We coat the sides of chip packages and multilayer boards with conductive or protective epoxy, and doing it by hand gives uneven beads.
We need an enclosed side-coating machine for our clean packaging lines, loaded by one operator.

1. Coat all four sides of square packages, 120 to 180 mm a side and 3 mm thick, in one loading. The needle's lean must be settable from upright to 50°.
2. Place the bead within ±0.05 mm. Other machines shake the floor.
3. Carry up to 5 kg of package and fixture, and up to 2 kg of dispensing tool.
4. Take our 10 cc syringes (barrels 18 to 19 mm) and Luer needles. Fluid is fed at 0.3 MPa.
5. Load by hand from the front, at a height of 900 to 1,200 mm, through a clear opening of at least 400 x 180 mm. The package's centre must come within 500 mm of the machine's front.
6. Bring the package from coating to loading position within 4 s.
7. The loading guard moves by itself and presses with no more than 75 N.
8. Air filtered to H14 flows down over the work at 0.35 m/s or more at the filter outlet.
9. Give a service opening of at least 750 x 1,200 mm. Any open guard, and an emergency stop, must stop dangerous motion. The work must be visible from the front and both sides.
10. Fit within 2.2 m wide, 2.3 m deep and 2.75 m high, with everything that stands out. Mass at most 2,100 kg.
11. Supplies are 220 V single phase, 3 kVA, and compressed air at 0.5 MPa.
12. We will buy about ten a year. This is premium equipment: bead quality and uptime come before price.

# The design

**What the bead and the operator ask for**

The needle must reach four vertical faces at a chosen lean, and the package must also come out to a pair of hands. The longest timed move runs from the far end of a 180 mm side to the loading position. It sets the fore-and-aft axis.

**1. Move the package, not the needle**

A gantry over a fixed package would put the needle above the operator's hands, or still need a slide to the port. It would also drive a 108 kg beam. So both horizontal axes are stacked under the work, and the bridge stands still. About 65 kg moves on Y.

Turning the needle round the package would wind up its syringe, air tube and leads. Instead C turns the package by ±180° and the needle always works on the left side. Z lifts the head and B tilts the valve. That makes five axes.

**2. A base that stays still**

The slab, plinths, columns and beam are granite, bought lapped, all but the plinths with inserts. A welded steel base would need stress relief and grinding, which is hard to justify at ten a year.
- The slab is 1,400 x 1,400 x 160 mm and weighs 878 kg. Another 50 mm would add 274 kg and take the machine to 2,134 kg, over the limit.
- With 300 N allowed for lift and head at mid-span, the 150 x 202 mm beam sags about 0.002 mm over 1,120 mm, taking E as 50 GPa.
- Four rubber pads of 5 kN part the granite from the welded stand. The rear ones carry about 3.5 kN each.
- The enclosure hangs on the stand's outriggers, so door shocks reach the granite through the pads. About 1 kN at the side rail's face, 120 mm out from the leg, gives 8 MPa in the 60 x 60 x 4 mm tube.

**3. A long screw that must not whirl**

That move is 835 mm long, and reaching the purge cup takes Y's travel to 870 mm. It has 910 mm between buffers, and the controller stops 12 mm short of each. The screw spans 1,016 mm between bearings.
- A 20 x 5 mm screw, with a root of about 17.2 mm, may turn at 15.1e7 x 17.2 / 1,016² = 2,520 rpm. That is 210 mm/s, and the move takes 4.1 s: too slow.
- A 20 x 10 mm screw is fast enough, but halves the thrust and doubles the effect of any angular error on the bead.
- A 25 x 5 mm screw may turn at about 3,250 rpm. It runs at 3,000 rpm, or 250 mm/s, and the move takes 835 / 250 + 0.1 = 3.4 s.

The long screw is necked to 20 mm at both ends, so X and Y share bearings, housings, tables and motors. X keeps the 20 x 5 mm screw. Its left end of travel is set by the purge cup: an upright needle reaches it with the chuck 228 mm left of centre, and the controller's limit is 233 mm.

The Y bed is aluminium on granite. A dowel fixes it near the thrust bearings. The other dowel and the six far screws sit in slots, so the bed can grow.

**4. What each axis needs and has**

| Axis | Needs | Has |
|---|---|---|
| Y | 65 kg x 2.5 m/s² = 163 N; 1.2 N·m at the motor with the screw's inertia | 1,440 N; 1.27 N·m rated, 3.8 peak |
| X | less mass than Y, at 300 mm/s | 1,440 N at the motor's rated 3,000 rpm (250 mm/s); 300 mm/s takes 3,600 of its 5,000 rpm |
| Z | 20 kg allowed: 196 N | 1,810 N, with brake |
| B | 2 kg x 9.81 x 0.196 m = 3.8 N·m | 24 N·m rated, with brake |
| C | 5 kg disc and chuck, 90°/s in 0.1 s: 1.4 N·m | 12 N·m |

Z and B have brakes because their loads would fall without power. Preloaded guides are size 20 on X and Y, and size 15 on Z. Two urethane buffers stop a Y table that coasts in without power: they absorb about 24 J, against 19 J at full speed.

**5. Leaving every edge free**

A flat chuck alone would block the needle below the package. A change nest lifts the package 10 mm on a 100 mm seat, so even a 120 mm package overhangs by 10 mm at mid-side. The four locating pins stand 8 mm high, 2 mm below the package. Vacuum on about 1,600 mm² of groove at 0.06 MPa holds it with 96 N.

The valve is an auger, which meters thick fluid by turns instead of by pressure and time. It shares the tilt arm with a side camera that watches the tip. A down camera finds the package, a laser gauge finds its height, and a crossed-beam sensor finds a new needle.

**6. A hatch that opens when air fails**

A hinged door would swing at the operator. The hatch slides down to open and rises to shut, so its weight opens it. Two 20 mm cylinders, one behind each port post, lift both its sides, and glides in the posts' slots keep it level. At 0.18 MPa they lift with 2 x 314 x 0.18 = 113 N, of which the hatch takes about 56 N: 3.5 kg of profile, 0.9 kg of pane and 1.3 kg of fittings. The 57 N left is within the limit. 0.2 MPa would leave 70 N, and another 0.01 MPa would then break the limit, so I accept that the lower pressure may slow the hatch a little. On the way down, its weight and 0.03 MPa on the rod side press with 56 + 2 x 264 x 0.03 = 72 N, so the force must be measured both ways. Here too another 0.01 MPa would break the limit, so this pressure must be set lower before release. A pressure-sensitive edge sends it down again.

**7. Clean air and a dry cabinet**

Two roof units blow through H14 filters. The air leaves through slotted decks round the slab. Frames are slotted 6063 profile, with 5 mm smoked polycarbonate above and steel sheet below. The electrics stand on a closed upright tray behind the rear covers, with a partition between them and the air units.

Stop button and door switch drop two contactors in series. The hatch switch opens the drives' safe-torque-off inputs and applies the brakes. Positions and fieldbus stay powered.

**8. Leads that move**

Three energy chains serve X, the rotary unit and the head. Their ends and lids open, so leads go in with plugs fitted. A slack loop crosses the tilt axis. Fan leads climb inside the rear right post.

**Making ten a year without dies or moulds**
- Profiles: standard section, sawn, drilled in jigs and mostly anodised. Screw heads slide in the slots and are tightened through key holes.
- Covers, boxes and trays: laser-cut, folded where they have sides, with ends welded in where a box must close.
- Panes: routed from polycarbonate sheet.
- Beds, tables, housings and head parts: milled 6061. Rails sit in milled seats, and dowels set tables and housings.
- Hub, pillars and sensor dogs: turned.
- Stand: sawn S235 tube and laser-cut plate, welded and powder coated.
- Bought: granite, screws, guides, motors, tilt and rotary actuators, optics, drives, filters and fans.

**Putting it together and keeping it running**
1. Weld the stand, fit the feet and pads, lower the slab, and screw the plinths and columns to it.
2. Build each screw drive on the bench, tightening its locknut before the housing covers it.
3. Stack Y, X and the rotary unit. Tighten each nut bracket last, so that it settles on its screw.
4. Lay the beam on the columns and add lift, tilt unit and valve.
5. Build the enclosure on the floor with its electrics, lower it over the machine and screw down its slotted hangers.
6. Add covers and roof units, wire with the lower covers off, test the stop circuits and calibrate.

For service, the right-hand door opens 110°, the rear covers unscrew, and the auger cartridge pulls out downwards once the feed elbow is out and its grub screw and the lower coupling screw are loose.

**Check against the brief**

1. Four sides, upright to 50°: met; B reaches 60°. At 60° the down camera clears the package by only 4 mm.
2. ±0.05 mm on a shaking floor: not shown. The errors of the axes, heat and load must be added up, and the pads' natural frequency set against the floor's; then to be tested.
3. 5 kg and 2 kg: met on drive torque; structural strength is to be tested.
4. Syringes and needles: met; the collar takes 18 to 19.1 mm. Feed at 0.3 MPa: met; the doser gives up to 0.5 MPa.
5. Loading: met. Opening 480 x 212 mm, seat at 1,050 mm, package centre 454 mm behind the hatch's face.
6. Return: met, 3.6 s: 0.2 s to lift the needle 10 mm clear, then 3.4 s on Y.
7. Hatch force: by estimate about 57 N closing at 0.18 MPa and 72 N opening; both to be tested and trimmed at the regulators.
8. Air: the filters are H14; their foam seals need a leak test. An estimated 0.26 m³/s through 0.58 m² gives 0.45 m/s; to be tested, above all over the work, where a 130 mm strip between the two outlets has no flow of its own. The fans' curve must first be checked against the filters' resistance; if the strip stays short of air, a diffuser must span both outlets.
9. Service opening: met, about 835 x 1,380 mm between door switch and open door. View: met, through panes on all three sides. Stops: open. The circuits cut the power, but X and Y have no brakes and coast. If their run-down outlasts a hand's reach, the door needs a lock and the drives a braked stop. The only stop button is on the left wall, 1,450 mm behind the front frame; the port needs one too. Stop circuits to be tested.
10. Size: met, 1,971 x 2,027 x 2,465 mm over stop button, handle, isolator and prefilters. Mass: 1,860 kg by estimate; to be weighed.
11. Supplies: 220 V and 0.5 MPa met. Motors, fans and 24 V supply add up to 1.8 kW of rated output; that needs efficiency times power factor of at least 0.6, which drives with plain rectifiers may miss. The draw in kVA over a cycle must be calculated, and is to be tested.
12. Ten a year: met, with drill jigs but no dies or moulds. Price: not costed. Uptime: not shown; the lives of screws, guides, chains and auger are still to be calculated.

Trade-offs I accept, except the first, which stays open:
- B has no hard stop and relies on its encoder and brake. Stops must be added to the tilt arm and head plate.
- The bearing and motor seats of each housing are cut in separate set-ups, so their alignment needs measuring.
- The outlines of the three beds, about 50 mm high, need a long cutter that may chatter.

design.py (build123d, millimetres) builds the pieces and their assembly, and ends with product, the parts list, where each made piece names the folder of its shop programs. Its other words: bodies: what moves as one, the first standing still; joins: how the copies of a body hold; joints: a tree, each at 0 in the pose drawn; stops: copies that meet at the end of a range; couples: gears, screws, belts and cables; cables: drawn only; order: each copy with the way it comes from, and how far; show: about six seconds of the product at work; slings: cloth or cord fast to two bodies; carries: the load of its use; yearly: how many are made in a year; spec: the ratings, loads, sizes and flows of such a product; drives: what moves each axis; tools: tool points with their payload. Part 1 of 6:

FILE: design.py
"""Side-coating machine: a five-axis dispenser on granite, in a clean enclosure of slotted profiles."""

import functools
import math
from collections import defaultdict
from contextlib import contextmanager
from itertools import accumulate
from types import SimpleNamespace

from build123d import *


# ---------------------------------------------------------------- sizes

# Stock sheet and plate, and the inside radius that the brake gives each
THIN, SHEET, ROOF_T, TRAY_T, BRACKET_T, LUG_T, PLATE_T, THICK_T, SOLE_T = 1.21, 1.52, 1.9, 2.28, 3.04, 4.76, 9.53, 12.7, 19.05
BEND_R = {THIN: 1.5, SHEET: 2, TRAY_T: 3, BRACKET_T: 3.5, LUG_T: 5.5}

# Metric screws: pitch, clearance hole, counterbore, and heads (diameter, height, key) to ISO 4762 and ISO 7380
PITCH = {3: 0.5, 4: 0.7, 5: 0.8, 6: 1.0, 8: 1.25, 10: 1.5, 12: 1.75}
CLEAR = {3: 3.4, 4: 4.5, 5: 5.5, 6: 6.6, 8: 9, 10: 11, 12: 13.5}
SINK = {3: 6.5, 4: 8, 5: 10, 6: 11, 8: 15, 12: 20}
CAP_HEAD = {3: (5.5, 3, 2.5), 4: (7, 4, 3), 5: (8.5, 5, 4), 6: (10, 6, 5), 8: (13, 8, 6), 12: (18, 12, 10)}
BUTTON_HEAD = {3: (5.7, 1.65, 2), 4: (7.6, 2.2, 2.5), 6: (10.5, 3.3, 4), 8: (14, 4.4, 5)}
SUNK_HEAD = 2.24  # diameters across, to ISO 10642
LEAD_IN, PILOT_PLAY, CLINCH_HOLE = 0.5, 0.02, 5.4  # the hole is that of an M4 clinch nut
EDGE_BREAK = 0.3  # on the cut edges of profiles, covers and boxes that a hand meets

# Dowels to ISO 2338: each is pressed into one piece and slips into the other
DOWEL_D, SMALL_DOWEL_D, DOWEL_PRESS, DOWEL_SLIP, DOWEL_OUT, DOWEL_ROOM = 6, 4, 0.03, 0.02, 8, 10
DOWEL_SEAT, DOWEL_SLOT = 14, 9  # depth of a dowel's hole in granite and rotary actuator, and length of the slot that takes up their pitch

# Profiles of the 40 series, slot 8
CELL, SLOT, LIP, SLOT_WIDE, SLOT_WALL, SLOT_FLOOR, CORE, WEB, EDGE_R = 40, 8.2, 4, 20, 3, 7.8, 6.8, 2.2, 1.5
HALF, RAIL_H = CELL / 2, 2 * CELL
END_THREAD, KEY_HOLE = 22, 6  # M8 in each core, and the hole that lets the key through

# Enclosure
WIDTH, DEPTH, HEIGHT, FRAME_Z = 1720, 1880, 2000, 125
POST_W, POST_D = 3 * CELL, 2 * CELL
FRAME_TOP, SILL_TOP, MID_TOP = FRAME_Z + HEIGHT, 665, 1495
BASE_TOP, SILL_Z, MID_Z, HEAD_Z = FRAME_Z + RAIL_H, SILL_TOP - RAIL_H, MID_TOP - RAIL_H, FRAME_TOP - RAIL_H
BAY_X, BAY_Y = WIDTH / 2 - POST_W, DEPTH / 2 - POST_D
WALL_X, WALL_Y = WIDTH / 2 - HALF, DEPTH / 2 - HALF
LEFT_MULLION, RIGHT_MULLION, REAR_MULLION, BEARER_X, CROSS_Y = 335, 80, -260, 620, 600
PANE_T, ENGAGE, GASKET_LIP, PANEL_LIP, SQUEEZE = 5, 9, 2, 10, 0.18
PORT_X, PORT_Z0, PORT_Z1 = 240, 1005, 1240
HATCH_W, HATCH_H, HATCH_Z, HATCH_GAP, HATCH_LIFT, EDGE_H = 2 * (PORT_X + CELL), 370, 638, 2, 220, 20
HATCH_Y, HATCH_TOP, HATCH_POST_X = -DEPTH / 2 - HATCH_GAP - HALF, HATCH_Z + HATCH_H, PORT_X + HALF
GLIDE_L, GLIDE_AT = 80, (60, 245)
RAM_OFF, RAM_Y, RAM_Z0, RAM_Z1, LUG_SCREWS = 30, -DEPTH / 2 + CELL + 20, 700, 992, (195, 222)  # a cylinder behind each port post
RAMS = {1: HATCH_POST_X + RAM_OFF, -1: RAM_OFF - HATCH_POST_X}
DOOR_GAP, DOOR_OPEN, HINGE_OUT, HINGE_Z, HINGE_H, LATCH_Z, GRIP_Z = 3, 110, 8, (900, 1800), 60, 1455, 1150  # fittings
DOOR_Y0, DOOR_Y1, DOOR_Z0, DOOR_Z1 = -BAY_Y + DOOR_GAP, RIGHT_MULLION - HALF - DOOR_GAP, SILL_TOP + DOOR_GAP, HEAD_Z - DOOR_GAP
HINGE_AT = (WIDTH / 2 + HINGE_OUT, DOOR_Y1 + DOOR_GAP / 2)
HANDLE_L, HANDLE_TOP, HANDLE_H, HANDLE_BAR, HANDLE_SCREW = 136, 104, 30, 7, 57
NAME_W = 230
DECK_GAP, DECK_DROP, DECK_SCREWS, VENT_W, VENT_PITCH = 10, 34, (-600, 0, 600), 8, 40
COVER_LAP, COVER_SCREW = (15, 35), 30  # screwed covers of the lower bays
SUPPLY_Z, PANEL_EARTH_X, AIR_X, INLET_BACK = 260, -150, -620, 16
ISOLATOR_Z, ISOLATOR_W, ISOLATOR_H, ISOLATOR_D, ISOLATOR_SCREW = 1000, 90, 130, 75, 76  # on the back of the rear right post
POST_X, POST_Y, POST_HOLE, POST_ENTRIES, POST_GLAND, POST_EARTH_Z = BAY_X + POST_W / 2, BAY_Y + POST_D / 2, 12, (300, 330, 360), 10, 240

# Roof boxes
BOX_W, BOX_L, BOX_H, BOX_X, BOX_FOOT, BOX_SCREW, HANDLE_IN = 550, 1170, 283, 320, 30, 200, 15
ROOF_Z, ROOF_IN, ROOF_LEDGE = FRAME_TOP + ROOF_T, 10, 20
FILTER_W, FILTER_L, FILTER_H, FOAM_W, FOAM_T, FOAM_SET, LEDGE, LEDGE_T = 545, 1165, 70, 10, 6, 4, 20, 2
FAN_D, FAN_H, FAN_SCREW, INLET_D, FAN_GLAND_Z, BOX_EARTH_X = 280, 150, 160, 200, 130, 80
PREFILTER_W, PREFILTER_L, PREFILTER_T, PLENUM_H, PLENUM_WALL, PLENUM_FOOT = 300, 600, 12, 43, 2, 24

# Control box
PANEL_X, PANEL_BACK, PANEL_Z0, PANEL_Z1 = -1045, -822, 1104, 1614
PANEL_Y0, PANEL_Y1 = LEFT_MULLION + HALF + 0.5, BAY_Y - 0.5
PANEL_Y, PANEL_W, PANEL_H = (PANEL_Y0 + PANEL_Y1) / 2, PANEL_Y1 - PANEL_Y0, PANEL_Z1 - PANEL_Z0
PANEL_SCREW, PANEL_RETURN, LID_SCREW_Z = 190, 24, 15
SCREEN_W, SCREEN_H, BEZEL_W, BEZEL_H, SCREEN_Z = 246, 190, 320, 240, 1360
BUTTON_Z, BUTTON_PITCH, BUTTON_HOLE, STOP_AT = 1185, 60, 22.3, (510, 1545)
BUTTON_Y = [PANEL_Y + k * BUTTON_PITCH for k in range(-3, 4)]
LID_GLANDS, LID_GLAND_Z = (740, 770, 800, 830), 1170
HAND_AT, HAND_W, HAND_H, HAND_LAP = (-953, (PANEL_Z0 + PANEL_Z1) / 2), 130, 420, 22  # hand hole in the box's rear side

# Feet and stand
FOOT_AT, FOOT_W, STUD_AT, STUD_L, WEDGE_W, WEDGE_L, WEDGE_H = 650, 200, 86, 105, 110, 150, 68
FOOT_TOP = SOLE_T + WEDGE_H + PLATE_T
SHOE_W, SHOE_SCREW, LEG_W, LEG_WALL, TUBE_W, TUBE_WALL, TIE_Z = 160, 61, 100, 5, 80, 4, 175  # stand
ARM_W, ARM_PLATE_W, LEDGE_L, ARM_SCREW, ARM_GAP, PAD_D, PAD_H = 60, 116, 65, 44, 20, 100, 20
HANGER_IN, HANGER_L, HANGER_SLOT, KEY_WAY = 45, 68, 10, 18  # from the side rail's inner face
SLAB_W, SLAB_T = 1400, 160
BED_SLOT = 8.5  # for the long bed's screws far from the dowel that fixes it: takes up the pitch of the slab's inserts
SLAB_Z = SILL_TOP - SLAB_T
LEG_Z0, LEG_Z1, TUBE_L = FOOT_TOP + PLATE_T, SLAB_Z - PAD_H - PLATE_T, 2 * FOOT_AT - LEG_W
ARM_L, LEDGE_Z = WIDTH / 2 - CELL - ARM_GAP - FOOT_AT - LEG_W / 2, FRAME_Z + CELL + ARM_W / 2 + PLATE_T

# Bridge
BEAM_L, BEAM_Y, COLUMN_W, BEAM_Z, BEAM_TOP = 1270, 430, 150, 1285, 1487
PLINTH_W, PLINTH_L, PLINTH_TOP, PLINTH_Y = 165, 300, 818, 505
COLUMN_X, COLUMN_Y, PLINTH_X = (BEAM_L - COLUMN_W) / 2, BEAM_Y + COLUMN_W / 2, (BEAM_L - PLINTH_W) / 2
PLINTH_BOLT, COLUMN_BOLT, BOLT_L, BOLT_IN = (55, 127), 40, 160, 24
BEAM_INSERTS = [(x, z) for x in (-440, 375) for z in (1317, 1459)]
DUCT_D, DUCT_H, DUCT_SCREWS, DUCT_SCREW_Y = 190, 31, (-450, -300, 300, 450), 455
DUCT_SLOT = 7  # takes up the pitch of the beam's inserts
RISER_Y, RISER_W, RISER_D, RISER_SCREW, RISER_Z = 595, 96, 28, 62, (900, 1200)
DOSER_Z = (1060, 1260)

# Screw stages, in their own frame: u along the travel, v across, w up from the bed's underside. Insides
FLOOR, AXIS_W, TABLE_W, TABLE_T, GROOVE, STAGE_H = 12, 43, 75, 20, 5, 95
COVER_W0, HOUSING_L, HOUSING_V, HOUSING_SCREW_V, HOUSING_GRIP, TAIL_IN = 91, 95, 36, 28.5, 51, 10
SERVO_W, SERVO_PILOT, SERVO_BOLT, SERVO_SHAFT, SERVO_FLANGE, ROOM_D = 60, 50, 70 / math.sqrt(8), 14, 7, 42  # 60 mm servo flange
BUFFER_D, BUFFER_W, DOG_D, DOG_THREAD, SENSOR_H, SENSOR_GAP, TAPE_T, TAPE_W = 20, 80, 9, 8, 8, 1, 0.8, 12
RAIL_SEAT, RAIL_ROOM, HOUSING_DOWEL, TAIL_DOWEL = 3, 1, (HOUSING_L / 2, HOUSING_SCREW_V), (-TAIL_IN, 12)
STAGE = SimpleNamespace(  # size 20 guides, 20 x 5 ball screw; ends: where the table meets its buffers, with room behind the nut for their stroke
    name="Stage", own="Stage", ends=(-290, 245), u0=-450, u1=450, v=120, h=45, channel=55, table_u=130, table_v=120, groove=57, top=73,
    rail=20, rail_h=17.5, rail_v=85, rail_l=840, rail_m=5, block_u=85, block_l=77.5, block_w=44, block_holes=(18, 16),
    screw=20, lead=5, journal=15, stub=12, key=6, bearing=32, bearing_w=9, race=20.4, shoulder=27.5, housing_u=232, tail_u=-428, tail_l=20, clip=(12, 23, 1.3), cap=28, cap_screw=20,
    nut=36, nut_l=41, flange=58, flange_flats=44, flange_t=10, nut_holes=(16.6, 16.6), nut_m=6, bracket=(-125, -85), bracket_v=35, bracket_screw=(11, 27), bracket_m=6,
    buffer_v=47, buffer_l=30, sensor_v=-114, sensors=(-287, 0, 242), load=(44, 85), load_m=6, load_dowel=(0, 85), bolts=(-85, 85), dowels=(-85, 85), motor_l=120, cover_t=BRACKET_T)
LONG = SimpleNamespace(**vars(STAGE) | dict(  # the same stage, long enough to bring the chuck to the port, on a 25 x 5 ball screw with its flange nut to DIN 69051-5
    own="Long", ends=(-455, 455), u0=-615, u1=660, rail_l=1160, housing_u=408, tail_u=-593, sensors=(-452, 0, 452), bolts=(-540, -270, 0, 270, 500), dowels=(-450, 350),
    screw=25, nut=40, flange=62, flange_flats=48, nut_holes=(18, 18)))
SCREW_NECK_D, SCREW_NECK_L = 20, 2  # the long screw's shoulders for its bearings, and the length of the one at its tail
LIFT = SimpleNamespace(  # size 15 guides, 12 x 2 ball screw
    name="Lift", own="Lift", ends=(-125, 125), u0=-245, u1=310, v=68, h=47, channel=25, table_u=75, table_v=72, groove=46, top=COVER_W0,
    rail=15, rail_h=15, rail_v=40, rail_l=400, rail_m=4, block_u=40, block_l=61.4, block_w=34, block_holes=(13, 13),
    screw=12, lead=2, journal=10, stub=8, key=4, bearing=26, bearing_w=8, race=15.1, shoulder=22, housing_u=215, tail_u=-215, tail_l=30, clip=(8, 16, 1), cap=22, cap_screw=16,
    nut=24, nut_l=30, flange=40, flange_flats=30, flange_t=8, nut_holes=(13.9, 8), nut_m=4, bracket=(-15, 15), bracket_v=22, bracket_screw=(8, 14), bracket_m=5,
    buffer_l=15, sensor_v=-64, sensors=(-122, 122), load=(66, 63), load_m=5, load_dowel=(12, 63), bolts=(-85, 15, 135), dowels=(-50, 100), motor_l=135, cover_t=THIN)
BED_SIDE_W, END_SCREWS, COVER_SCREW_V, MOTOR_PLUGS, PLUG_V, PLUG_W = 22, [(v, 33) for v in (-100, -68, 68, 100)], 26, (45, 90), 42, -32
BUFFER_POST_L = STAGE.u1 - STAGE.table_u - STAGE.buffer_l - STAGE.ends[1]
SOFT_LIMIT = 12  # the controller stops a table this far short of its buffers
LIFT_BOLTS = [(u, v) for u in LIFT.bolts for v in (-15, 15)]
Y_MID, LIFT_MID = -85, 1402
CHUCK_X, CHUCK_Y, LIFT_AT = 10, 110, -15  # where the axes stand
X_BED_Z, X_TOP = SILL_TOP + STAGE_H, SILL_TOP + 2 * STAGE_H

# Cable carriers: width, height, bend radius, and the two ends and the loop's centre along the travel
CARRIER_END, CARRIER_WALL, CARRIER_SIDE, CARRIER_LAP, CARRIER_LINK, PIVOT_D, PIVOT_H, COMB_L, COMB_PITCH = 30, 2, 11, 10, 33, 6, 0.6, 14, 10
Y_CARRIER = SimpleNamespace(w=80, h=20, r=82.5, fixed=-275, moving=CHUCK_Y - 190, loop=-445, at=-463)
X_CARRIER = SimpleNamespace(w=60, h=20, r=85, fixed=70, moving=CHUCK_X + 70, loop=-110, at=CHUCK_Y + 240)
CARRIER_BRACKET_SCREWS, CARRIER_TRAY_SCREWS, CARRIER_TRAY = (-420, -360), (-230, -60, 120), (-280, 175)

# Windows that cables pass: width, height, corner radius and sheet. Each is lined with an edging strip
WINDOWS = {"Arm": (Y_CARRIER.w - 18, 44, 5, BRACKET_T), "Hood": (30, 24, 6, THIN), "Tray": (RISER_W, 24, 4, SHEET), "Partition": (60, 24, 4, SHEET)}
EDGING_T, EDGING_LIP = 1.2, 3

# Rotary unit
HOOD_W, HOOD_L, HOOD_CORNER, HOOD_TOP, HOOD_HOLE, HOOD_SCREW = 360, 380, 30, 1024, 122, 110
COWL_OUT, COWL_L, COWL_H, COWL_AT, HOOD_FRONT_SCREW = 50, 160, 85, (-60, 15), 118
ROTARY_T, PILLAR_D, PILLAR_H, PILLAR_AT, PILLAR_SEAT, PILLAR_SINK, ROTARY_DECK = 12, 30, 77, 100, 2, 1.5, 120
ROTARY_W, ROTARY_BOLT, ROTARY_H, ROTARY_TABLE, ROTARY_BORE, ROTARY_MOTOR, HUB_BOLT, CHUCK_BOLT = 130, 54, 48, 114, 62, 72, 47, 28
ROTARY_Z = X_TOP + 2 * (ROTARY_T - PILLAR_SEAT) + PILLAR_H
CHUCK_D, CHUCK_T, CHUCK_TOP, CHUCK_RINGS, GROOVE_W, GROOVE_D = 300, 14, 1040, (55, 85), 4, 1
NEST_W, NEST_T, NEST_H, SEAT_D, SEAT_RING, VACUUM_D, WORK_W, WORK_T = 200, 4, 10, 100, 40, 5, 120, 3
HUB_Z, HUB_H = ROTARY_Z + ROTARY_H, CHUCK_TOP - CHUCK_T - ROTARY_Z - ROTARY_H
PIN_D, PIN_HOLE, PIN_L, PIN_ALONG = 8, 7.97, 22, 70
PINS = [(k * a, k * b) for k in (1, -1) for a, b in ((-NEST_W / 2 - PIN_D / 2 - 0.1, PIN_ALONG), (-PIN_ALONG, NEST_W / 2 + PIN_D / 2 + 0.1))]
ARM_SCREWS_X, ARM_SCREW_Y = (35, 75), 165
STATION_AT, STATION_HOLE, STATION_W, STATION_SCREW, STATION_H = (140, -125), 30, 44, 16, 12  # purge cup; the needle sensor stands opposite

# Lift and head
ADAPTER_W, ADAPTER_T, ADAPTER_Z, ADAPTER_BOLTS = 220, 13, (1290, 1610), [(x, z) for x in (-88, 88) for z in (1320, 1450)]
ADAPTER_DOWELS = [(x, 1385) for x in (-88, 88)]
HEAD_T, HEAD_TOP, HEAD_BOTTOM, HEAD_X, HEAD_STEP, WING, WING_BACK = 12, 1485, 1158, 92, (117, 1262), (-260, 1347, 1402), 4
HEAD_Y = BEAM_Y - ADAPTER_T - STAGE_H - HEAD_T
TILT_Z, TILT_FLANGE, TILT_BODY, TILT_L, TILT_BOLT, TILT_OUT, TILT_PILOT, TILT_OUT_BOLT = 1240, 144, 110, 66, 64, 70, 40, 28
ARM_T, ARM_R, TILT, TILT_MOST, SIGHT = 12, 45, 45, 60, 66
VALVE_W, VALVE_D, VALVE_T0, VALVE_T1, CARTRIDGE_D, HOLDER_T, FEED_T, SYRINGE_OUT, VALVE_MOTOR_L = 28, 30, 40, 110, 12, 5, 52, 30, 70
VALVE_SCREWS, VALVE_BOLT, CAMERA_W, CAMERA_T0, CAMERA_SCREW = [(n, t) for n in (-9, 9) for t in (65, 88)], 9.5, 29, 140, 10
VALVE_NOSE, VALVE_DOWELS, KEY_D, KEY_AT, COLLAR_D = (8, 56), [(0, 62), (0, 98)], 2.5, 9.5, 22
ARM_Y = HEAD_Y - TILT_L - ARM_T
TIP = (62, ARM_Y - VALVE_D / 2, 1054)
OPTICS_T, OPTICS_SCREWS, DOWN_CAMERA, GAUGE_AT, GAUGE_SCREW = 20, [(92, 1225), (106, 1248)], (98, 1175), (146, 1105), (15, 15)
Z_CARRIER = SimpleNamespace(w=86, h=24, r=(BEAM_Y - HEAD_Y + 24) / 2 + BRACKET_T, fixed=-1535, moving=-1430, loop=-1625, at=171)
Z_ANCHOR_SCREWS, Z_ARM_SCREWS = [(95, 1545), (95, 1590)], [(80, 1440), (80, 1470)]

# Electrical tray: it stands on edge behind the rear covers, and is closed all round. In its own frame x runs to the left, y up and z to the rear
TRAY_Y, TRAY_FLANGE, TRAY_SCREWS, TRAY_END_D = 712, 35, (-650, -200, 200, 650), 155
TRAY_L, TRAY_H, TRAY_D, PARTITION_X = 2 * BAY_X - 1, SILL_Z - BASE_TOP, DEPTH / 2 - CELL - TRAY_Y - TRAY_T, -REAR_MULLION
UPPER_ROW, LOWER_ROW, DEVICE_EAR, DIN_START, PARTITION_WINDOW = 75, -125, 8, -620, (-125, 150)
ENTRIES, ENTRY_Y, ENTRY_WAYS, ENTRY_PITCH, ENTRY_T = (-450, -230, -10, 450), -45, 12, 15, 10
BOARD_W, BOARD_D, BOARD_T, BOARD_R, BOARD_HOLE, BOARD_SCREW, BOARD_AT, BOARD_UP, HEADER_H = 130, 80, 1.6, 2, 3.2, (60, 35), (-100, LOWER_ROW), 8, 7
TRAY_TUBE_WALL, EARTH_AT, STAND_EARTH_Y, FRAME_EARTH_X, LUG_EYE, LUG_L = 6, (-700, LOWER_ROW), 60, 500, 1.5, 18
# The board's upright plugs: what each serves, and its place
BOARD_PLUGS = {"supply": (-52, -25), "relay": (-37.5, -25), "computer": (-3, -25), "lift brake": (29, -25), "tilt brake": (41, -25), "valves": (54, -8),
               **{f"sensor {k}": (14.5 * k - 50.75, 25) for k in range(8)}}

# ---------------------------------------------------------------- features

UP, DOWN, LEFT, RIGHT, FRONT, BACK = (0, 0, 1), (0, 0, -1), (-1, 0, 0), (1, 0, 0), (0, -1, 0), (0, 1, 0)
CUT, ON_BASE, BELOW = Mode.SUBTRACT, (Align.CENTER, Align.CENTER, Align.MIN), (Align.CENTER, Align.CENTER, Align.MAX)
ALU, EXTRUDED, ALU_SHEET, STEEL, SHEET_STEEL = "aluminium 6061-T6", "aluminium 6063-T6", "aluminium 5052-H32", "mild steel S235", "steel DC01"
SILVER, MACHINED, BLACK, SMOKED, PALE, STONE = "#d6d7d5 anodised aluminium", "aluminium", "#2b2b2b paint", "clear dark grey", "#d2d3d1 paint", "#9b9b99 paint"
PIECES, THREADS = {}, []


def piece(name, **entry):
    """Lists a piece with the threads that its function cuts, and builds it once."""
    def listed(make):
        @functools.cache
        def built():
            THREADS.clear()
            shape = make()
            if THREADS:
                entry["threads"] = list(THREADS)
            return shape
        PIECES[name] = entry
        return functools.wraps(make)(built)
    return listed


def made(name, material, finish):
    return piece(name, folder=name.lower().replace(" ", "_"), material=material, finish=finish)


def bought(name, sold_as, material, finish, grams=None, **more):
    return piece(name, bought=sold_as, material=material, finish=finish, **({"grams": grams} if grams else {}), **more)


def corners(a, b):
    return [(i * a, j * b) for i in (-1, 1) for j in (-1, 1)]


def circle_of(r, count, start=0):
    return [(r * math.cos(a), r * math.sin(a)) for a in (math.radians(start + 360 * k / count) for k in range(count))]


def at_z(points, z):
    return [(x, y, z) for x, y in points]


def at_y(points, y):
    return [(x, y, z) for x, z in points]


def at_x(points, x):
    return [(x, y, z) for y, z in points]


def facing(points, way):
    return [Plane(p, z_dir=way).location for p in points]


def block(xs, ys, zs, mode=Mode.ADD):
    with Locations((sum(xs) / 2, sum(ys) / 2, sum(zs) / 2)):
        Box(abs(xs[1] - xs[0]), abs(ys[1] - ys[0]), abs(zs[1] - zs[0]), mode=mode)


def span(width, middle=0):
    return middle - width / 2, middle + width / 2


def boss(points, way, d, length):
    with Locations(*facing(points, way)):
        Cylinder(d / 2, length, align=ON_BASE)


def hexagon(point, way, across, length, mode=Mode.ADD):
    with BuildSketch(Plane(point, z_dir=way)) as outline:
        RegularPolygon(across / 2, 6, major_radius=False)
    extrude(outline.sketch, length, mode=mode)


def bore(points, way, d, depth, lead_in=0):
    """Flat-bottomed or through holes, from a face that looks along way."""
    with Locations(*facing(points, way)):
        Cylinder(d / 2, depth, align=BELOW, mode=CUT)
        if lead_in:
            Cone(d / 2, d / 2 + lead_in, lead_in, align=BELOW, mode=CUT)


def clearance(points, way, m, depth, sunk=0):
    bore(points, way, CLEAR[m], depth)
    if sunk:
        bore(points, way, SINK[m], sunk)


def dowel_holes(points, way, depth, d=DOWEL_D, tight=False):
    bore(points, way, d - DOWEL_PRESS if tight else d + DOWEL_SLIP, depth)


def thread(points, way, m, depth, male=False, pitch=None):
    for p in points:
        THREADS.append({"male": male, "d": m, "pitch": pitch or PITCH[m], "from": list(p), "to": list(Vector(p) - Vector(way) * depth)})


def tapped(points, way, m, depth, blind=False, pitch=None):
    """Tapped holes; a blind one is drilled three pitches deeper and ends in the drill's point."""
    bore(points, way, m, depth)
    thread(points, way, m, depth, pitch=pitch)
    if blind:
        drill, deeper = round(m - PITCH[m], 1), depth + 3 * PITCH[m]
        bore(points, way, drill, deeper)
        with Locations(*facing([Vector(p) - Vector(way) * deeper for p in points], way)):
            Cone(0, drill / 2, 0.3 * drill, align=BELOW, mode=CUT)


def stud(point, way, m, length, pitch=None):
    boss([point], way, m, length)
    thread([Vector(point) + Vector(way) * length], way, m, length, male=True, pitch=pitch)


def window(plane, points, w, h, r, depth):
    """Round-cornered pockets or windows, cut against the plane's normal."""
    with BuildSketch(plane) as outline:
        with Locations(*points):
            SlotOverall(max(w, h), min(w, h), rotation=90 * (h > w)) if 2 * r == min(w, h) else RectangleRounded(w, h, r)
    extrude(outline.sketch, -depth, mode=CUT)


def dowel_slot(at, toward, way, depth):
    """Holds a bought piece's dowel only sideways; it points at the hole or pilot that locates that piece."""
    width = DOWEL_D + DOWEL_SLIP
    window(Plane(at, x_dir=Vector(toward) - Vector(at), z_dir=way), [(0, 0)], DOWEL_SLOT, width, width / 2, depth)


def slot_and_hole(points, way, depth):
    dowel_slot(*points, way, depth)
    dowel_holes(points[1:], way, depth)


def plate(plane, points, thickness, r=0):
    """A flat outline, raised along the plane's normal."""
    with BuildSketch(plane) as outline:
        Polygon(*points, align=None)
        if r:
            fillet(outline.vertices(), r)
    extrude(outline.sketch, thickness, dir=plane.z_dir)


def oblong(xs, ys):
    return [(xs[0], ys[0]), (xs[1], ys[0]), (xs[1], ys[1]), (xs[0], ys[1])]


def turned(points, axis=Axis.Z):
    """A body of revolution from (radius, place along the axis)."""
    with BuildSketch(Plane.XZ) as outline:
        Polygon(*[p if axis == Axis.Z else p[::-1] for p in points], align=None)
    revolve(outline.sketch, axis)


def alongside(path, t):
    """A path of straight lines, moved t to its left."""
    ways = [(b - a).normalized() for a, b in zip(path, path[1:])]
    lefts = [Vector(-w.Y, w.X) for w in ways]
    return [p + (a + b) * (t / (1 + a.dot(b))) for p, a, b in zip(path, lefts[:1] + lefts, lefts + lefts[-1:])]


def folded(plane, path, t, width):
    """Bent sheet: path is one face, the metal lies to its left, and the width runs along the plane's normal."""
    path = [Vector(p) for p in path]
    ways, other = [b - a for a, b in zip(path, path[1:])], alongside(path, t)
    with BuildSketch(plane) as section:
        Polygon(*[(p.X, p.Y) for p in path + other[::-1]], align=None)
        for k in range(1, len(path) - 1):
            inside, outside = (other[k], path[k]) if ways[k - 1].cross(ways[k]).Z > 0 else (path[k], other[k])
            for corner, r in ((outside, BEND_R[t] + t), (inside, BEND_R[t])):
                fillet(section.vertices().sort_by_distance(corner)[0], r)
    extrude(section.sketch, width, dir=plane.z_dir)


def break_hat(part, side):
    """Breaks the cut edges all round the lower (0) or upper (-1) face of a hat section that runs along x."""
    brims = [part.edges().filter_by(Axis.X).group_by(Axis.Y)[k].sort_by(Axis.Z)[side] for k in (0, -1)]
    chamfer(part.edges().filter_by(Axis.Y).group_by(Axis.Z)[side] + brims, EDGE_BREAK)


# ---------------------------------------------------------------- standard parts

@functools.cache
def make_cap_screw(m, length):
    d, h, key = CAP_HEAD[m]
    with BuildPart() as part:
        turned([(0, -length), (0.4 * m, -length), (m / 2, 0.1 * m - length), (m / 2, 0), (d / 2, 0), (d / 2, 0.9 * h), (0.45 * d, h), (0, h)])
        hexagon((0, 0, h), DOWN, key, 0.55 * h, CUT)
    return part.part


@functools.cache
def make_button_screw(m, length):
    d, h, key = BUTTON_HEAD[m]
    with BuildPart() as part:
        turned([(0, -length), (0.4 * m, -length), (m / 2, 0.1 * m - length), (m / 2, 0), (d / 2, 0), (d / 2, 0.15 * h), (0.45 * d, 0.4 * h), (0.62 * key, h), (0, h)])
        hexagon((0, 0, h), DOWN, key, 0.6 * h, CUT)
    return part.part


@functools.cache
def make_countersunk_screw(m, length):
    r = SUNK_HEAD * m / 2
    with BuildPart() as part:
        turned([(0, -length), (0.4 * m, -length), (m / 2, 0.1 * m - length), (m / 2, m / 2 - r), (r, 0), (0, 0)])
        hexagon((0, 0, 0), DOWN, BUTTON_HEAD[m][2], 0.4 * m, CUT)
    return part.part


@functools.cache
def make_dowel(d, length):
    with BuildPart() as part:
        Cylinder(d / 2, length, align=ON_BASE)
        chamfer(part.edges().filter_by(GeomType.CIRCLE), 0.1 * d)
    return part.part


def nut(m, across, height, pitch=None):
    with BuildPart() as part:
        hexagon((0, 0, 0), UP, across, height)
        tapped([(0, 0, height)], UP, m, height, pitch=pitch) if pitch else bore([(0, 0, height)], UP, m, height)
    return part.part


@piece("Nut M10", bought="ISO4032 M10")
def make_nut_m10():
    return nut(10, 16, 8.4)


@piece("Nut M8", bought="ISO4032 M8")
def make_nut_m8():
    return nut(8, 13, 6.8)


@piece("Nut M4", bought="ISO4032 M4")
def make_nut_m4():
    return nut(4, 7, 3.2)


@bought("Nut M12", "gland locknut M12x1.5", "brass C360", "nickel")
def make_nut_m12():
    return nut(12, 15, 3, 1.5)


@bought("Nut M20", "gland locknut M20x1.5", "brass C360", "nickel")
def make_nut_m20():
    return nut(20, 24, 4, 1.5)


@bought("Nut M22", "panel ring nut M22x1.5", "brass C360", "nickel")
def make_nut_m22():
    return nut(22, 26, 4, 1.5)


@bought("Slot nut", "hammer nut M6 for slot 8", STEEL, "zinc steel")
def make_slot_nut():
    """Its origin is on the profile's face; the wings lie across the slot, behind the lips."""
    with BuildPart() as part:
        plate(Plane.XY.offset(-LIP - SLOT_WALL + 0.2), oblong(span(7.9), span(16)), SLOT_WALL - 0.2, 2)
        boss([(0, 0, -1.5)], DOWN, 7.9, 7.5)
        tapped([(0, 0, -1.5)], UP, 6, 7.5)
    return part.part


@piece("Clinch nut", bought="CLINCH M4")
def make_clinch_nut():
    with BuildPart() as part:
        turned([(2, -0.9), (CLINCH_HOLE / 2, -0.9), (CLINCH_HOLE / 2, 0), (3.95, 0), (3.95, 2), (2, 2)])
    return part.part


@piece("Standoff", bought="STANDOFF M3x8")
def make_standoff():
    with BuildPart() as part:
        turned([(1.5, 0), (2.1, 0), (2.1, BOARD_UP), (1.5, BOARD_UP)])
    return part.part


def gland(m, across, cable, height):
    with BuildPart() as part:
        stud((0, 0, 0), DOWN, m, 9, 1.5)
        hexagon((0, 0, 0), UP, across, 4)
        turned([(0, 4), (across / 2 - 0.5, 4), (across / 2 - 0.5, height - 4), (cable / 2 + 1.5, height), (0, height)])
        bore([(0, 0, height)], UP, cable, height + 9)
    return part.part


@bought("Small gland", "cable gland, M12x1.5, for 3 to 6.5 mm", "PA6", "grey plastic")
def make_small_gland():
    return gland(12, 16, 6.5, 19)


@bought("Mains inlet", "mains inlet socket, M20x1.5, two poles and earth, 250 V 20 A", "PA6 V0", "grey plastic", 35)
def make_mains_inlet():
    with BuildPart() as part:
        stud((0, 0, 0), DOWN, 20, INLET_BACK, 1.5)
        hexagon((0, 0, 0), UP, 25, 4)
        boss([(0, 0, 4)], UP, 23, 16)
        bore([(0, 0, 20)], UP, 19, 14)
        boss(at_z(circle_of(5, 3), 6), UP, 2.5, 11)
    return part.part


@bought("Air inlet", "bulkhead push-in union, M20x1.5, for 8 mm tube", "brass C360", "nickel")
def make_air_inlet():
    return gland(20, 24, 8.4, 14)


# ---------------------------------------------------------------- enclosure: profiles

def cells(count):
    return [CELL * (k - (count - 1) / 2) for k in range(count)]


def slot_outline(grow=0.0):
    """A slot in the face at y = HALF, widened all round by grow."""
    lip, slope = HALF - LIP, grow * math.tan(math.pi / 8)
    knee = lip - SLOT_WALL
    side = [(SLOT_WIDE / 2 + grow, knee - slope), (SLOT_WIDE / 2 - knee + SLOT_FLOOR + slope, SLOT_FLOOR - grow)]
    side = ([(SLOT_WIDE / 2 + grow, HALF)] if grow else [(SLOT / 2, HALF), (SLOT / 2, lip), (SLOT_WIDE / 2, lip)]) + side
    return side[::-1] + [(-x, y) for x, y in side]


@functools.cache
def profile_section(nx, ny):
    """Slot 8 profile of nx by ny cells: a slot in each outer face and a screw core behind it."""
    xs, ys = cells(nx), cells(ny)
    slots = [Location((x, ys[-1]), 0) for x in xs] + [Location((x, ys[0]), 180) for x in xs]
    slots += [Location((xs[0], y), 90) for y in ys] + [Location((xs[-1], y), -90) for y in ys]
    cores = [(x, y) for x in xs for y in ys]
    with BuildSketch() as hollows:
        Rectangle(nx * CELL - 2 * WEB, ny * CELL - 2 * WEB)
        with Locations(*slots):
            Polygon(*slot_outline(WEB), align=None, mode=CUT)
        with Locations(*cores):
            Rectangle(2 * SLOT_FLOOR, 2 * SLOT_FLOOR, mode=CUT)
        if nx > 1:
            with Locations(*[(x, 0) for x in xs[1:-1]]):
                Rectangle(WEB, CELL, mode=CUT)
    with BuildSketch() as section:
        RectangleRounded(nx * CELL, ny * CELL, EDGE_R)
        add(hollows.sketch, mode=CUT)
        with Locations(*slots):
            Polygon(*slot_outline(), align=None, mode=CUT)
        with Locations(*cores):
            Circle(CORE / 2, mode=CUT)
    return section.sketch


@functools.cache
def sawn(nx, ny, length):
    """The edges of both ends are broken at the bench."""
    with BuildPart() as part:
        extrude(profile_section(nx, ny), length / 2, both=True)
        chamfer(part.faces().filter_by(Plane.XY).edges(), EDGE_BREAK)
    return part.part


def profile(nx, ny, length, ends=True, along_x=(), along_y=(), d=KEY_HOLE):
    """A length about z = 0. ends: its cores are tapped; along_x (y, z) and along_y (x, z): cross holes."""
    with BuildPart() as part:
        add(sawn(nx, ny, length))
        for way in (UP, DOWN) * ends:
            tapped([(x, y, way[2] * length / 2) for x in cells(nx) for y in cells(ny)], way, 8, END_THREAD)
        if along_x:
            bore(at_x(along_x, nx * HALF), RIGHT, d, nx * CELL)
        if along_y:
            bore(at_y(along_y, ny * HALF), BACK, d, ny * CELL)
    return part.part


def post(sx, sy, end_levels=(), side_levels=()):
    """A corner post with a key hole for each screw head that its slots take."""
    middle = FRAME_Z + HEIGHT / 2
    levels = [z + k * HALF for z in (FRAME_Z, SILL_Z, HEAD_Z) for k in (1, 3)]
    return profile(3, 2, HEIGHT, False, [(sy * HALF, z - middle) for z in levels + list(end_levels)], [(sx * CELL, z - middle) for z in levels + list(side_levels)])


def rail(length, mullions, bearers=()):
    return profile(1, 2, length, along_x=[(y, z) for z in bearers for y in cells(2)], along_y=[(0, z) for z in mullions])


@made("Front left post", EXTRUDED, SILVER)
def make_front_left_post():
    return post(-1, -1, end_levels=(MID_Z + HALF, MID_TOP - HALF))


@made("Front right post", EXTRUDED, SILVER)
def make_front_right_post():
    return post(1, -1, end_levels=(MID_Z + HALF, MID_TOP - HALF))


@made("Rear left post", EXTRUDED, SILVER)
def make_rear_left_post():
    return post(-1, 1, side_levels=(PANEL_Z0 - HALF, PANEL_Z1 + HALF))


POST_CAP_SCREWS, POST_GLANDS = [(-CELL, -HALF), (CELL, HALF)], [(-HALF, y) for y in span(2 * POST_GLAND)]


@made("Rear right post", EXTRUDED, SILVER)
def make_rear_right_post():
    """Its hollow takes the mains from the isolator down to the electrical tray, and the fans' leads up to the roof"""
    middle = FRAME_Z + HEIGHT / 2
    with BuildPart() as part:
        add(post(1, 1))
        bore([(-POST_W / 2, 0, z - middle) for z in POST_ENTRIES], LEFT, POST_HOLE, WEB)
        bore([(-HALF, POST_D / 2, ISOLATOR_Z - middle)], BACK, POST_HOLE, WEB)
        tapped(at_z(POST_CAP_SCREWS, HEIGHT / 2), UP, 8, END_THREAD)
    return part.part


@made("Post cap", ALU_SHEET, SILVER)
def make_post_cap():
    """Its glands bear the weight of the fans' leads"""
    with BuildPart() as part:
        plate(Plane.XY, oblong(span(POST_W - 1), span(POST_D - 1)), BRACKET_T, 2)
        clearance(at_z(POST_CAP_SCREWS, BRACKET_T), UP, 8, BRACKET_T)
        bore(at_z(POST_GLANDS, BRACKET_T), UP, 12.3, BRACKET_T)
    return part.part


@bought("Grommet", "push-in cable grommet for a 12 mm hole, bore 9", "rubber EPDM", "black rubber")
def make_grommet():
    r = POST_HOLE / 2 + 0.1
    with BuildPart() as part:
        turned([(4.5, -WEB - 2), (r - 0.5, -WEB - 2), (r, -WEB), (r, 0), (7.5, 0), (7.5, 1.5), (4.5, 1.5)])
    return part.part


CORNER_T, CORNER_SCREW = 5, 24


@bought("Corner bracket", "corner bracket 40 x 40 for slot 8 profiles", ALU, MACHINED, 40)
def make_corner_bracket():
    """Holds the right end of a cross bearer, where no key would reach an end screw."""
    with BuildPart() as part:
        plate(Plane.XY.offset(-18), [(0, 0), (CELL, 0), (CELL, CORNER_T), (CORNER_T, CELL), (0, CELL)], 36)
        block((CORNER_T, CELL), (CORNER_T, CELL), span(28), CUT)
        clearance([(CORNER_T, CORNER_SCREW, 0)], RIGHT, 6, CORNER_T)
        clearance([(CORNER_SCREW, CORNER_T, 0)], BACK, 6, CORNER_T)
    return part.part


@made("End rail", EXTRUDED, SILVER)
def make_end_rail():
    return rail(2 * BAY_X, [0])


@made("Port rail", EXTRUDED, SILVER)
def make_port_rail():
    return rail(2 * BAY_X, [-HATCH_POST_X, 0, HATCH_POST_X])


@made("Top end rail", EXTRUDED, SILVER)
def make_top_end_rail():
    return rail(2 * BAY_X, [0], [-BEARER_X, 0, BEARER_X])


@made("Side rail", EXTRUDED, SILVER)
def make_side_rail():
    return rail(2 * BAY_Y, [0])


@made("Left sill", EXTRUDED, SILVER)
def make_left_sill():
    return rail(2 * BAY_Y, [0, LEFT_MULLION])


@made("Right sill", EXTRUDED, SILVER)
def make_right_sill():
    return rail(2 * BAY_Y, [0, RIGHT_MULLION])


@made("Left top rail", EXTRUDED, SILVER)
def make_left_top_rail():
    return rail(2 * BAY_Y, [LEFT_MULLION])


@made("Right top rail", EXTRUDED, SILVER)
def make_right_top_rail():
    return rail(2 * BAY_Y, [RIGHT_MULLION])


@made("Roof bearer", EXTRUDED, SILVER)
def make_roof_bearer():
    return profile(1, 2, DEPTH - 2 * CELL, along_x=[(HALF, -CROSS_Y), (HALF, CROSS_Y)])


@made("Cross bearer", EXTRUDED, SILVER)
def make_cross_bearer():
    return profile(1, 1, BEARER_X - CELL)


@made("Lower mullion", EXTRUDED, SILVER)
def make_lower_mullion():
    return profile(1, 1, SILL_Z - BASE_TOP)


@made("Upper mullion", EXTRUDED, SILVER)
def make_upper_mullion():
    return profile(1, 1, HEAD_Z - MID_TOP)


@made("Wall mullion", EXTRUDED, SILVER)
def make_wall_mullion():
    return profile(1, 1, HEAD_Z - SILL_TOP)


@made("Left mullion", EXTRUDED, SILVER)
def make_left_mullion():
    return profile(1, 1, HEAD_Z - SILL_TOP, along_y=[(0, z - (HEAD_Z + SILL_TOP) / 2) for z in (PANEL_Z0 - HALF, PANEL_Z1 + HALF)])


@made("Box crossbar", EXTRUDED, SILVER)
def make_box_crossbar():
    return profile(1, 1, BAY_Y - LEFT_MULLION - HALF)


@made("Port post", EXTRUDED, SILVER)
def make_port_post():
    return profile(1, 1, MID_Z - SILL_TOP, along_x=[(0, z - (MID_Z + SILL_TOP) / 2) for z in (PORT_Z0 - HALF, PORT_Z1 + HALF)])


@made("Port crossbar", EXTRUDED, SILVER)
def make_port_crossbar():
    return profile(1, 1, 2 * PORT_X)


@made("Hatch rail", EXTRUDED, BLACK)
def make_hatch_rail():
    return profile(1, 1, HATCH_W, False, along_y=[(0, -HATCH_POST_X), (0, HATCH_POST_X)])


@made("Hatch stile", EXTRUDED, BLACK)
def make_hatch_stile():
    length = HATCH_H - 2 * CELL
    return profile(1, 1, length, along_y=[(0, z - length / 2) for z in GLIDE_AT], d=CLEAR[4])


@made("Door rail", EXTRUDED, SILVER)
def make_door_rail():
    return profile(1, 1, DOOR_Y1 - DOOR_Y0 - 2 * CELL)


def door_stile(screws=()):
    length = DOOR_Z1 - DOOR_Z0
    with BuildPart() as part:
        add(profile(1, 1, length, False, along_y=[(0, k * (length / 2 - HALF)) for k in (-1, 1)]))
        if screws:
            clearance([(HALF, 0, z - (DOOR_Z0 + DOOR_Z1) / 2) for z in screws], RIGHT, 4, CELL)
    return part.part


@made("Hinge stile", EXTRUDED, SILVER)
def make_hinge_stile():
    return door_stile()


@made("Latch stile", EXTRUDED, SILVER)
def make_latch_stile():
    return door_stile(span(2 * HANDLE_SCREW, GRIP_Z))


# ---------------------------------------------------------------- enclosure: panes and panels

LOW_H, WINDOW_H = SILL_Z - BASE_TOP, HEAD_Z - SILL_TOP
OPENINGS = {
    "Upper": (BAY_X - HALF, HEAD_Z - MID_TOP),
    "Flank": (BAY_X - PORT_X - CELL, MID_Z - SILL_TOP),
    "Transom": (2 * PORT_X, MID_Z - PORT_Z1 - CELL),
    "Apron": (2 * PORT_X, PORT_Z0 - CELL - SILL_TOP),
    "Hatch": (2 * PORT_X, HATCH_H - 2 * CELL),
    "Left": (BAY_Y + LEFT_MULLION - HALF, WINDOW_H),
    "Overbox": (BAY_Y - LEFT_MULLION - HALF, HEAD_Z - PANEL_Z1 - CELL),
    "Underbox": (BAY_Y - LEFT_MULLION - HALF, PANEL_Z0 - CELL - SILL_TOP),
    "Right": (BAY_Y - RIGHT_MULLION - HALF, WINDOW_H),
    "Door": (DOOR_Y1 - DOOR_Y0 - 2 * CELL, DOOR_Z1 - DOOR_Z0 - 2 * CELL),
    "Rear": (BAY_X - HALF, WINDOW_H),
    "End": (BAY_X - HALF, LOW_H),
    "Side": (BAY_Y - HALF, LOW_H),
}
PANELS = ("End", "Side")


def infill(opening, t):
    """A pane or panel about its middle; it reaches into the slots all round."""
    w, h = OPENINGS[opening]
    with BuildPart() as part:
        plate(Plane.XY.offset(-t / 2), oblong(span(w + 2 * ENGAGE), span(h + 2 * ENGAGE)), t, 3)
    return part.part


@functools.cache
def make_gasket(opening):
    """The U strip round the edge of a pane or panel, with its groove as narrow as it is before the edge goes in."""
    (w, h), (t, lip) = OPENINGS[opening], (SHEET, PANEL_LIP) if opening in PANELS else (PANE_T, GASKET_LIP)
    floor = HALF - SLOT_FLOOR
    edge, groove = ENGAGE - SQUEEZE * (floor - ENGAGE), t - SQUEEZE * (SLOT - t)
    with BuildPart() as part:
        Box(w + 2 * floor, h + 2 * floor, SLOT)
        Box(w + 2 * edge, h + 2 * edge, groove, mode=CUT)
        Box(w - 2 * lip, h - 2 * lip, SLOT, mode=CUT)
    return part.part


for opening in OPENINGS:
    PIECES[f"{opening} gasket"] = {"bought": f"panel gasket strip for slot 8, {2 * sum(OPENINGS[opening]) / 1000:.1f} m", "material": "rubber EPDM",
                                   "finish": "#c8c9c7 plastic" if opening in PANELS else "dark grey plastic"}


@made("Upper pane", "PC", SMOKED)
def make_upper_pane():
    return infill("Upper", PANE_T)


@made("Flank pane", "PC", SMOKED)
def make_flank_pane():
    return infill("Flank", PANE_T)


@made("Transom pane", "PC", SMOKED)
def make_transom_pane():
    return infill("Transom", PANE_T)


@made("Apron pane", "PC", SMOKED)
def make_apron_pane():
    return infill("Apron", PANE_T)


@made("Hatch pane", "PC", SMOKED)
def make_hatch_pane():
    return infill("Hatch", PANE_T)


@made("Left pane", "PC", SMOKED)
def make_left_pane():
    return infill("Left", PANE_T)


@made("Overbox pane", "PC", SMOKED)
def make_overbox_pane():
    return infill("Overbox", PANE_T)


@made("Underbox pane", "PC", SMOKED)
def make_underbox_pane():
    return infill("Underbox", PANE_T)


@made("Right pane", "PC", SMOKED)
def make_right_pane():
    return infill("Right", PANE_T)


@made("Door pane", "PC", SMOKED)
def make_door_pane():
    return infill("Door", PANE_T)

@made("Rear pane", "PC", SMOKED)
def make_rear_pane():
    return infill("Rear", PANE_T)


@made("Front panel", SHEET_STEEL, PALE)
def make_front_panel():
    return infill("End", SHEET)


@made("Side panel", SHEET_STEEL, PALE)
def make_side_panel():
    return infill("Side", SHEET)


COVER_Z = (BASE_TOP + SILL_Z) / 2
COVER_BAYS = {"Supply panel": (-BAY_X, REAR_MULLION - HALF), "Service cover": (REAR_MULLION + HALF, BAY_X), "Tray cover": (HALF, BAY_Y)}


def cover_holes(name):
    a, b = COVER_BAYS[name]
    return corners((b - a) / 2 - COVER_SCREW, (LOW_H + CELL) / 2)


def bay_cover(part, name, vents=()):
    """Lies on the outside of a lower bay, with its face on z = SHEET. Gives the place on a rear cover of the machine's x."""
    a, b = COVER_BAYS[name]
    plate(Plane.XY, oblong(span(b - a + 2 * COVER_LAP[0]), span(LOW_H + 2 * COVER_LAP[1])), SHEET, 5)
    if vents:
        window(Plane.XY.offset(SHEET), vents, VENT_W, 90, VENT_W / 2, SHEET)
    chamfer(part.faces().sort_by(Axis.Z)[-1].edges(), EDGE_BREAK)
    clearance(at_z(cover_holes(name), SHEET), UP, 6, SHEET)
    return lambda x: ((a + b) / 2 - x, SUPPLY_Z - COVER_Z, SHEET)


@made("Supply panel", SHEET_STEEL, PALE)
def make_supply_panel():
    """Covers the air filter and the valves, and takes the air inlet"""
    with BuildPart() as part:
        place = bay_cover(part, "Supply panel")
        bore([place(AIR_X)], UP, 20.3, SHEET)
    return part.part


@made("Service cover", SHEET_STEEL, PALE)
def make_service_cover():
    """Closes the electrical tray. It has an earth stud, and vents that are narrower than a finger"""
    with BuildPart() as part:
        place = bay_cover(part, "Service cover", [(k * VENT_PITCH, y) for k in range(-8, 9) for y in span(260)])
        bore([place(PANEL_EARTH_X)], UP, 4, SHEET)
    return part.part


@made("Tray cover", SHEET_STEEL, PALE)
def make_tray_cover():
    """Opens the way to the leads under the slab, behind the tray"""
    with BuildPart() as part:
        bay_cover(part, "Tray cover")
    return part.part


@made("Name plate", ALU_SHEET, SILVER)
def make_name_plate():
    with BuildPart() as part:
        plate(Plane.XY, oblong(span(NAME_W - 4), span(RAIL_H - 4)), THIN, 2)
        chamfer(part.faces().sort_by(Axis.Z)[-1].edges(), EDGE_BREAK)
    return part.part


def deck(length, width, keys=()):
    """Slotted deck between sill and slab: its flange lies on y = 0 and its top on z = 0. keys: where a driver reaches down to the hangers"""
    with BuildPart() as part:
        folded(Plane.YZ.offset(-length / 2), [(width, -15), (width, 0), (0, 0), (0, -DECK_DROP)], SHEET, length)
        count = int(length / 2 / VENT_PITCH) - 1
        vents = [(k + 0.5) * VENT_PITCH for k in range(-count, count)]
        window(Plane.XY, [(x, width / 2) for x in vents if all(abs(x - key) > KEY_WAY for key in keys)], VENT_W, width - 40, VENT_W / 2, SHEET)
        if keys:
            bore([(x, HANGER_IN, 0) for x in keys], UP, KEY_WAY, SHEET)
        clearance([(x, 0, -HALF) for x in DECK_SCREWS], FRONT, 6, SHEET)
    return part.part


@made("End deck", "stainless steel 304", "stainless steel")
def make_end_deck():
    return deck(SLAB_W + DECK_GAP, (DEPTH - SLAB_W) / 2 - CELL - 2 * DECK_GAP)  # it is lowered past the end plate of Y


@made("Side deck", "stainless steel 304", "stainless steel")
def make_side_deck():
    return deck(2 * BAY_Y - DECK_GAP, (WIDTH - SLAB_W) / 2 - CELL - DECK_GAP, [y for foot in span(2 * FOOT_AT) for y in span(2 * ARM_SCREW, foot)])


# ---------------------------------------------------------------- hatch and door fittings

@made("Hatch glide", "acetal (POM)", "black plastic")
def make_hatch_glide():
    """Its tongue sits in the stile and its head runs in the post's slot, whose face is y = 0"""
    play, tongue = 0.25, -HATCH_GAP - LIP
    side = [(4, tongue), (4, -HATCH_GAP), (10, -HATCH_GAP), (10, -play), (SLOT / 2 - play, -play), (SLOT / 2 - play, LIP + play), (8, LIP + play), (8, LIP + SLOT_WALL + 1)]
    with BuildPart() as part:
        plate(Plane.XY.offset(-GLIDE_L / 2), side + [(-x, y) for x, y in side[::-1]], GLIDE_L)
        tapped([(0, tongue, 0)], FRONT, 4, side[-1][1] - tongue)
    return part.part


LUG_X = (LUG_SCREWS[0] - 12, PORT_X - 5)


def hatch_lug(side):
    """Reaches through the port from the hatch to a cylinder's rod"""
    (x0, x1), x2, y0, y1, y2 = LUG_X, side * RAMS[side] + 14, HATCH_Y - 12, RAM_Y - 11, RAM_Y + 16
    with BuildPart() as part:
        plate(Plane.XY, [(side * x, y) for x, y in ((x0, y0), (x1, y0), (x1, y1), (x2, y1), (x2, y2), (x0, y2))[::side]], LUG_T, 3)
        clearance([(side * x, HATCH_Y, LUG_T) for x in LUG_SCREWS], UP, 6, LUG_T)
        clearance([(RAMS[side], RAM_Y, LUG_T)], UP, 8, LUG_T)
    return part.part


@made("Hatch lug", STEEL, "blackened steel")
def make_hatch_lug():
    return hatch_lug(1)


@made("Left hatch lug", STEEL, "blackened steel")
def make_left_hatch_lug():
    return hatch_lug(-1)


@bought("Safety edge", "self-adhesive pressure-sensitive edge 40 x 20, 560 long, 24 V, ISO 13856-2", "rubber EPDM", BLACK, 260)
def make_safety_edge():
    """Lies on the hatch and over its lugs, and laps the port's crossbar when it is shut."""
    side = [(HALF, 0), (HALF, EDGE_H - 6), (HALF - 6, EDGE_H)]
    with BuildPart() as part:
        plate(Plane.YZ.offset(-HATCH_W / 2), side + [(-y, z) for y, z in side[::-1]], HATCH_W, 1)
        for k in RAMS:
            block((k * (LUG_X[0] - 1), k * (LUG_X[1] + 1)), (-13, HALF), (0, LUG_T + 4), CUT)
    return part.part


RAM = f"air cylinder, bore 20, stroke {HATCH_LIFT}, with end cushions and feet"
RAM_HEADS, PISTON_Z, PISTON_H = (RAM_Z0 + 14, RAM_Z1 - 14), RAM_Z0 + 30, 20


@bought("Hatch cylinder", RAM, ALU, MACHINED, 330)
def make_hatch_cylinder():
    back = -DEPTH / 2 + CELL - RAM_Y
    with BuildPart() as part:
        boss([(0, 0, RAM_Z0)], UP, 24, RAM_Z1 - RAM_Z0)
        for z in RAM_HEADS:
            block(span(30), (back, 15), span(28, z))
            block((-RAM_OFF - 10, 0), (back, back + 4), span(28, z))
        clearance([(-RAM_OFF, back + 4, z) for z in RAM_HEADS], BACK, 6, 4)
        bore([(0, 0, PISTON_Z)], DOWN, 20, HATCH_LIFT + PISTON_H)
        bore([(0, 0, RAM_Z1)], UP, 8.1, 50)
    return part.part


@bought("Hatch rod", RAM, "stainless steel 304", "chrome", 130)
def make_hatch_rod():
    with BuildPart() as part:
        boss([(0, 0, PISTON_Z)], UP, 19.9, PISTON_H)
        boss([(0, 0, PISTON_Z)], UP, 8, HATCH_TOP - 12 - PISTON_Z)
        stud((0, 0, HATCH_TOP - 12), UP, 8, 28)
    return part.part


HATCH_SWITCH_Z, HATCH_SWITCH_SCREWS = HATCH_TOP + HATCH_LIFT + LUG_T + 3, (36, 60)


@bought("Hatch switch", "two-channel inductive safety switch 24 V, range 8 mm", "PBT-GF30", "black plastic", 70)
def make_hatch_switch():
    """Looks down on the lug of the shut hatch; it is set in the post's slot"""
    with BuildPart() as part:
        block(span(26), (0, 32), (0, 26))
        block(span(26), (0, 4), (0, HATCH_SWITCH_SCREWS[1] + 10))
        clearance([(0, 4, z) for z in HATCH_SWITCH_SCREWS], BACK, 6, 4)
    return part.part


HINGE = "door hinge for slot 8 profiles, with a stop at 110 degrees"
HINGE_SCREW, HINGE_LEAF = (HALF + DOOR_GAP / 2, 18), 5


def hinge_leaf(side):
    block((-HINGE_OUT, HINGE_LEAF - HINGE_OUT), (side * 6.5, side * 36), span(HINGE_H))
    clearance([(HINGE_LEAF - HINGE_OUT, side * HINGE_SCREW[0], z) for z in span(2 * HINGE_SCREW[1])], RIGHT, 6, HINGE_LEAF)


@bought("Fixed leaf", HINGE, "zinc", "black plastic", 60)
def make_fixed_leaf():
    stop = [Vector(-HINGE_OUT, -s).rotate(Axis.Z, DOOR_OPEN) for s in (4, 12)]
    with BuildPart() as part:
        hinge_leaf(1)
        boss([(0, 0, -10)], UP, 12, 20)
        plate(Plane.XY.offset(-10), [(0, 0), *[(p.X, p.Y) for p in stop], (8, 13), (-HINGE_OUT, 13), (-HINGE_OUT, 4)], 20)
        boss([(0, 0, -HINGE_H / 2)], UP, 6, HINGE_H)
    return part.part


@bought("Moving leaf", HINGE, "zinc", "black plastic", 50)
def make_moving_leaf():
    with BuildPart() as part:
        hinge_leaf(-1)
        block((-HINGE_OUT, 0), (-15, 0), span(20.1), CUT)
        for z in (-HINGE_H / 2, 10.05):
            boss([(0, 0, z)], UP, 12, HINGE_H / 2 - 10.05)
            plate(Plane.XY.offset(z), [(0, 0), (-HINGE_OUT, -4), (-HINGE_OUT, -10), (HINGE_LEAF - HINGE_OUT, -10)], HINGE_H / 2 - 10.05)
        bore([(0, 0, HINGE_H / 2)], UP, 6.1, HINGE_H)
    return part.part


SWITCH_SCREW, STRIKER_SCREW, STRIKER_T = 52, 30, 12


@bought("Door switch", "two-channel safety door switch 24 V with a 50 N holding magnet", "PA6-GF30", "black plastic", 250)
def make_door_switch():
    """Its origin is on the slot that carries it"""
    with BuildPart() as part:
        block((-25, HALF - STRIKER_T), (0, 38), span(2 * SWITCH_SCREW - 20))
        block((-10, HALF - STRIKER_T), (0, 4), span(2 * SWITCH_SCREW + 20))
        clearance([(0, 4, z) for z in span(2 * SWITCH_SCREW)], BACK, 6, 4)
    return part.part


@bought("Door striker", "coded striker for the safety door switch", STEEL, "zinc steel", 110)
def make_door_striker():
    with BuildPart() as part:
        block((-STRIKER_T, 0), span(28), span(2 * STRIKER_SCREW - 20))
        block((-4, 0), span(28), span(2 * STRIKER_SCREW + 20))
        clearance([(-4, 0, z) for z in span(2 * STRIKER_SCREW)], LEFT, 6, 4)
    return part.part


@made("Handle", ALU, SILVER)
def make_handle():
    side = [(HANDLE_L / 2 - 18, 0), (HANDLE_L / 2, 0), (HANDLE_TOP / 2, HANDLE_H)]
    under = (HANDLE_TOP / 2 - HANDLE_BAR, HANDLE_H - HANDLE_BAR)
    with BuildPart() as part:
        plate(Plane.XZ.offset(-THICK_T / 2), [under] + side + [(-x, z) for x, z in side[::-1] + [under]], THICK_T)
        fillet([e for e in part.edges().filter_by(Axis.Y) if e.center().Z > 1], 4)
        tapped([(x, 0, 0) for x in span(2 * HANDLE_SCREW)], DOWN, 4, 9, blind=True)
    return part.part


# ---------------------------------------------------------------- roof

ROOF_SCREWS = [(-500, WALL_Y), (0, WALL_Y), (500, WALL_Y), (-WALL_X, 200), (WALL_X, 200)]
BOX_SCREWS = corners(BOX_SCREW, CROSS_Y)
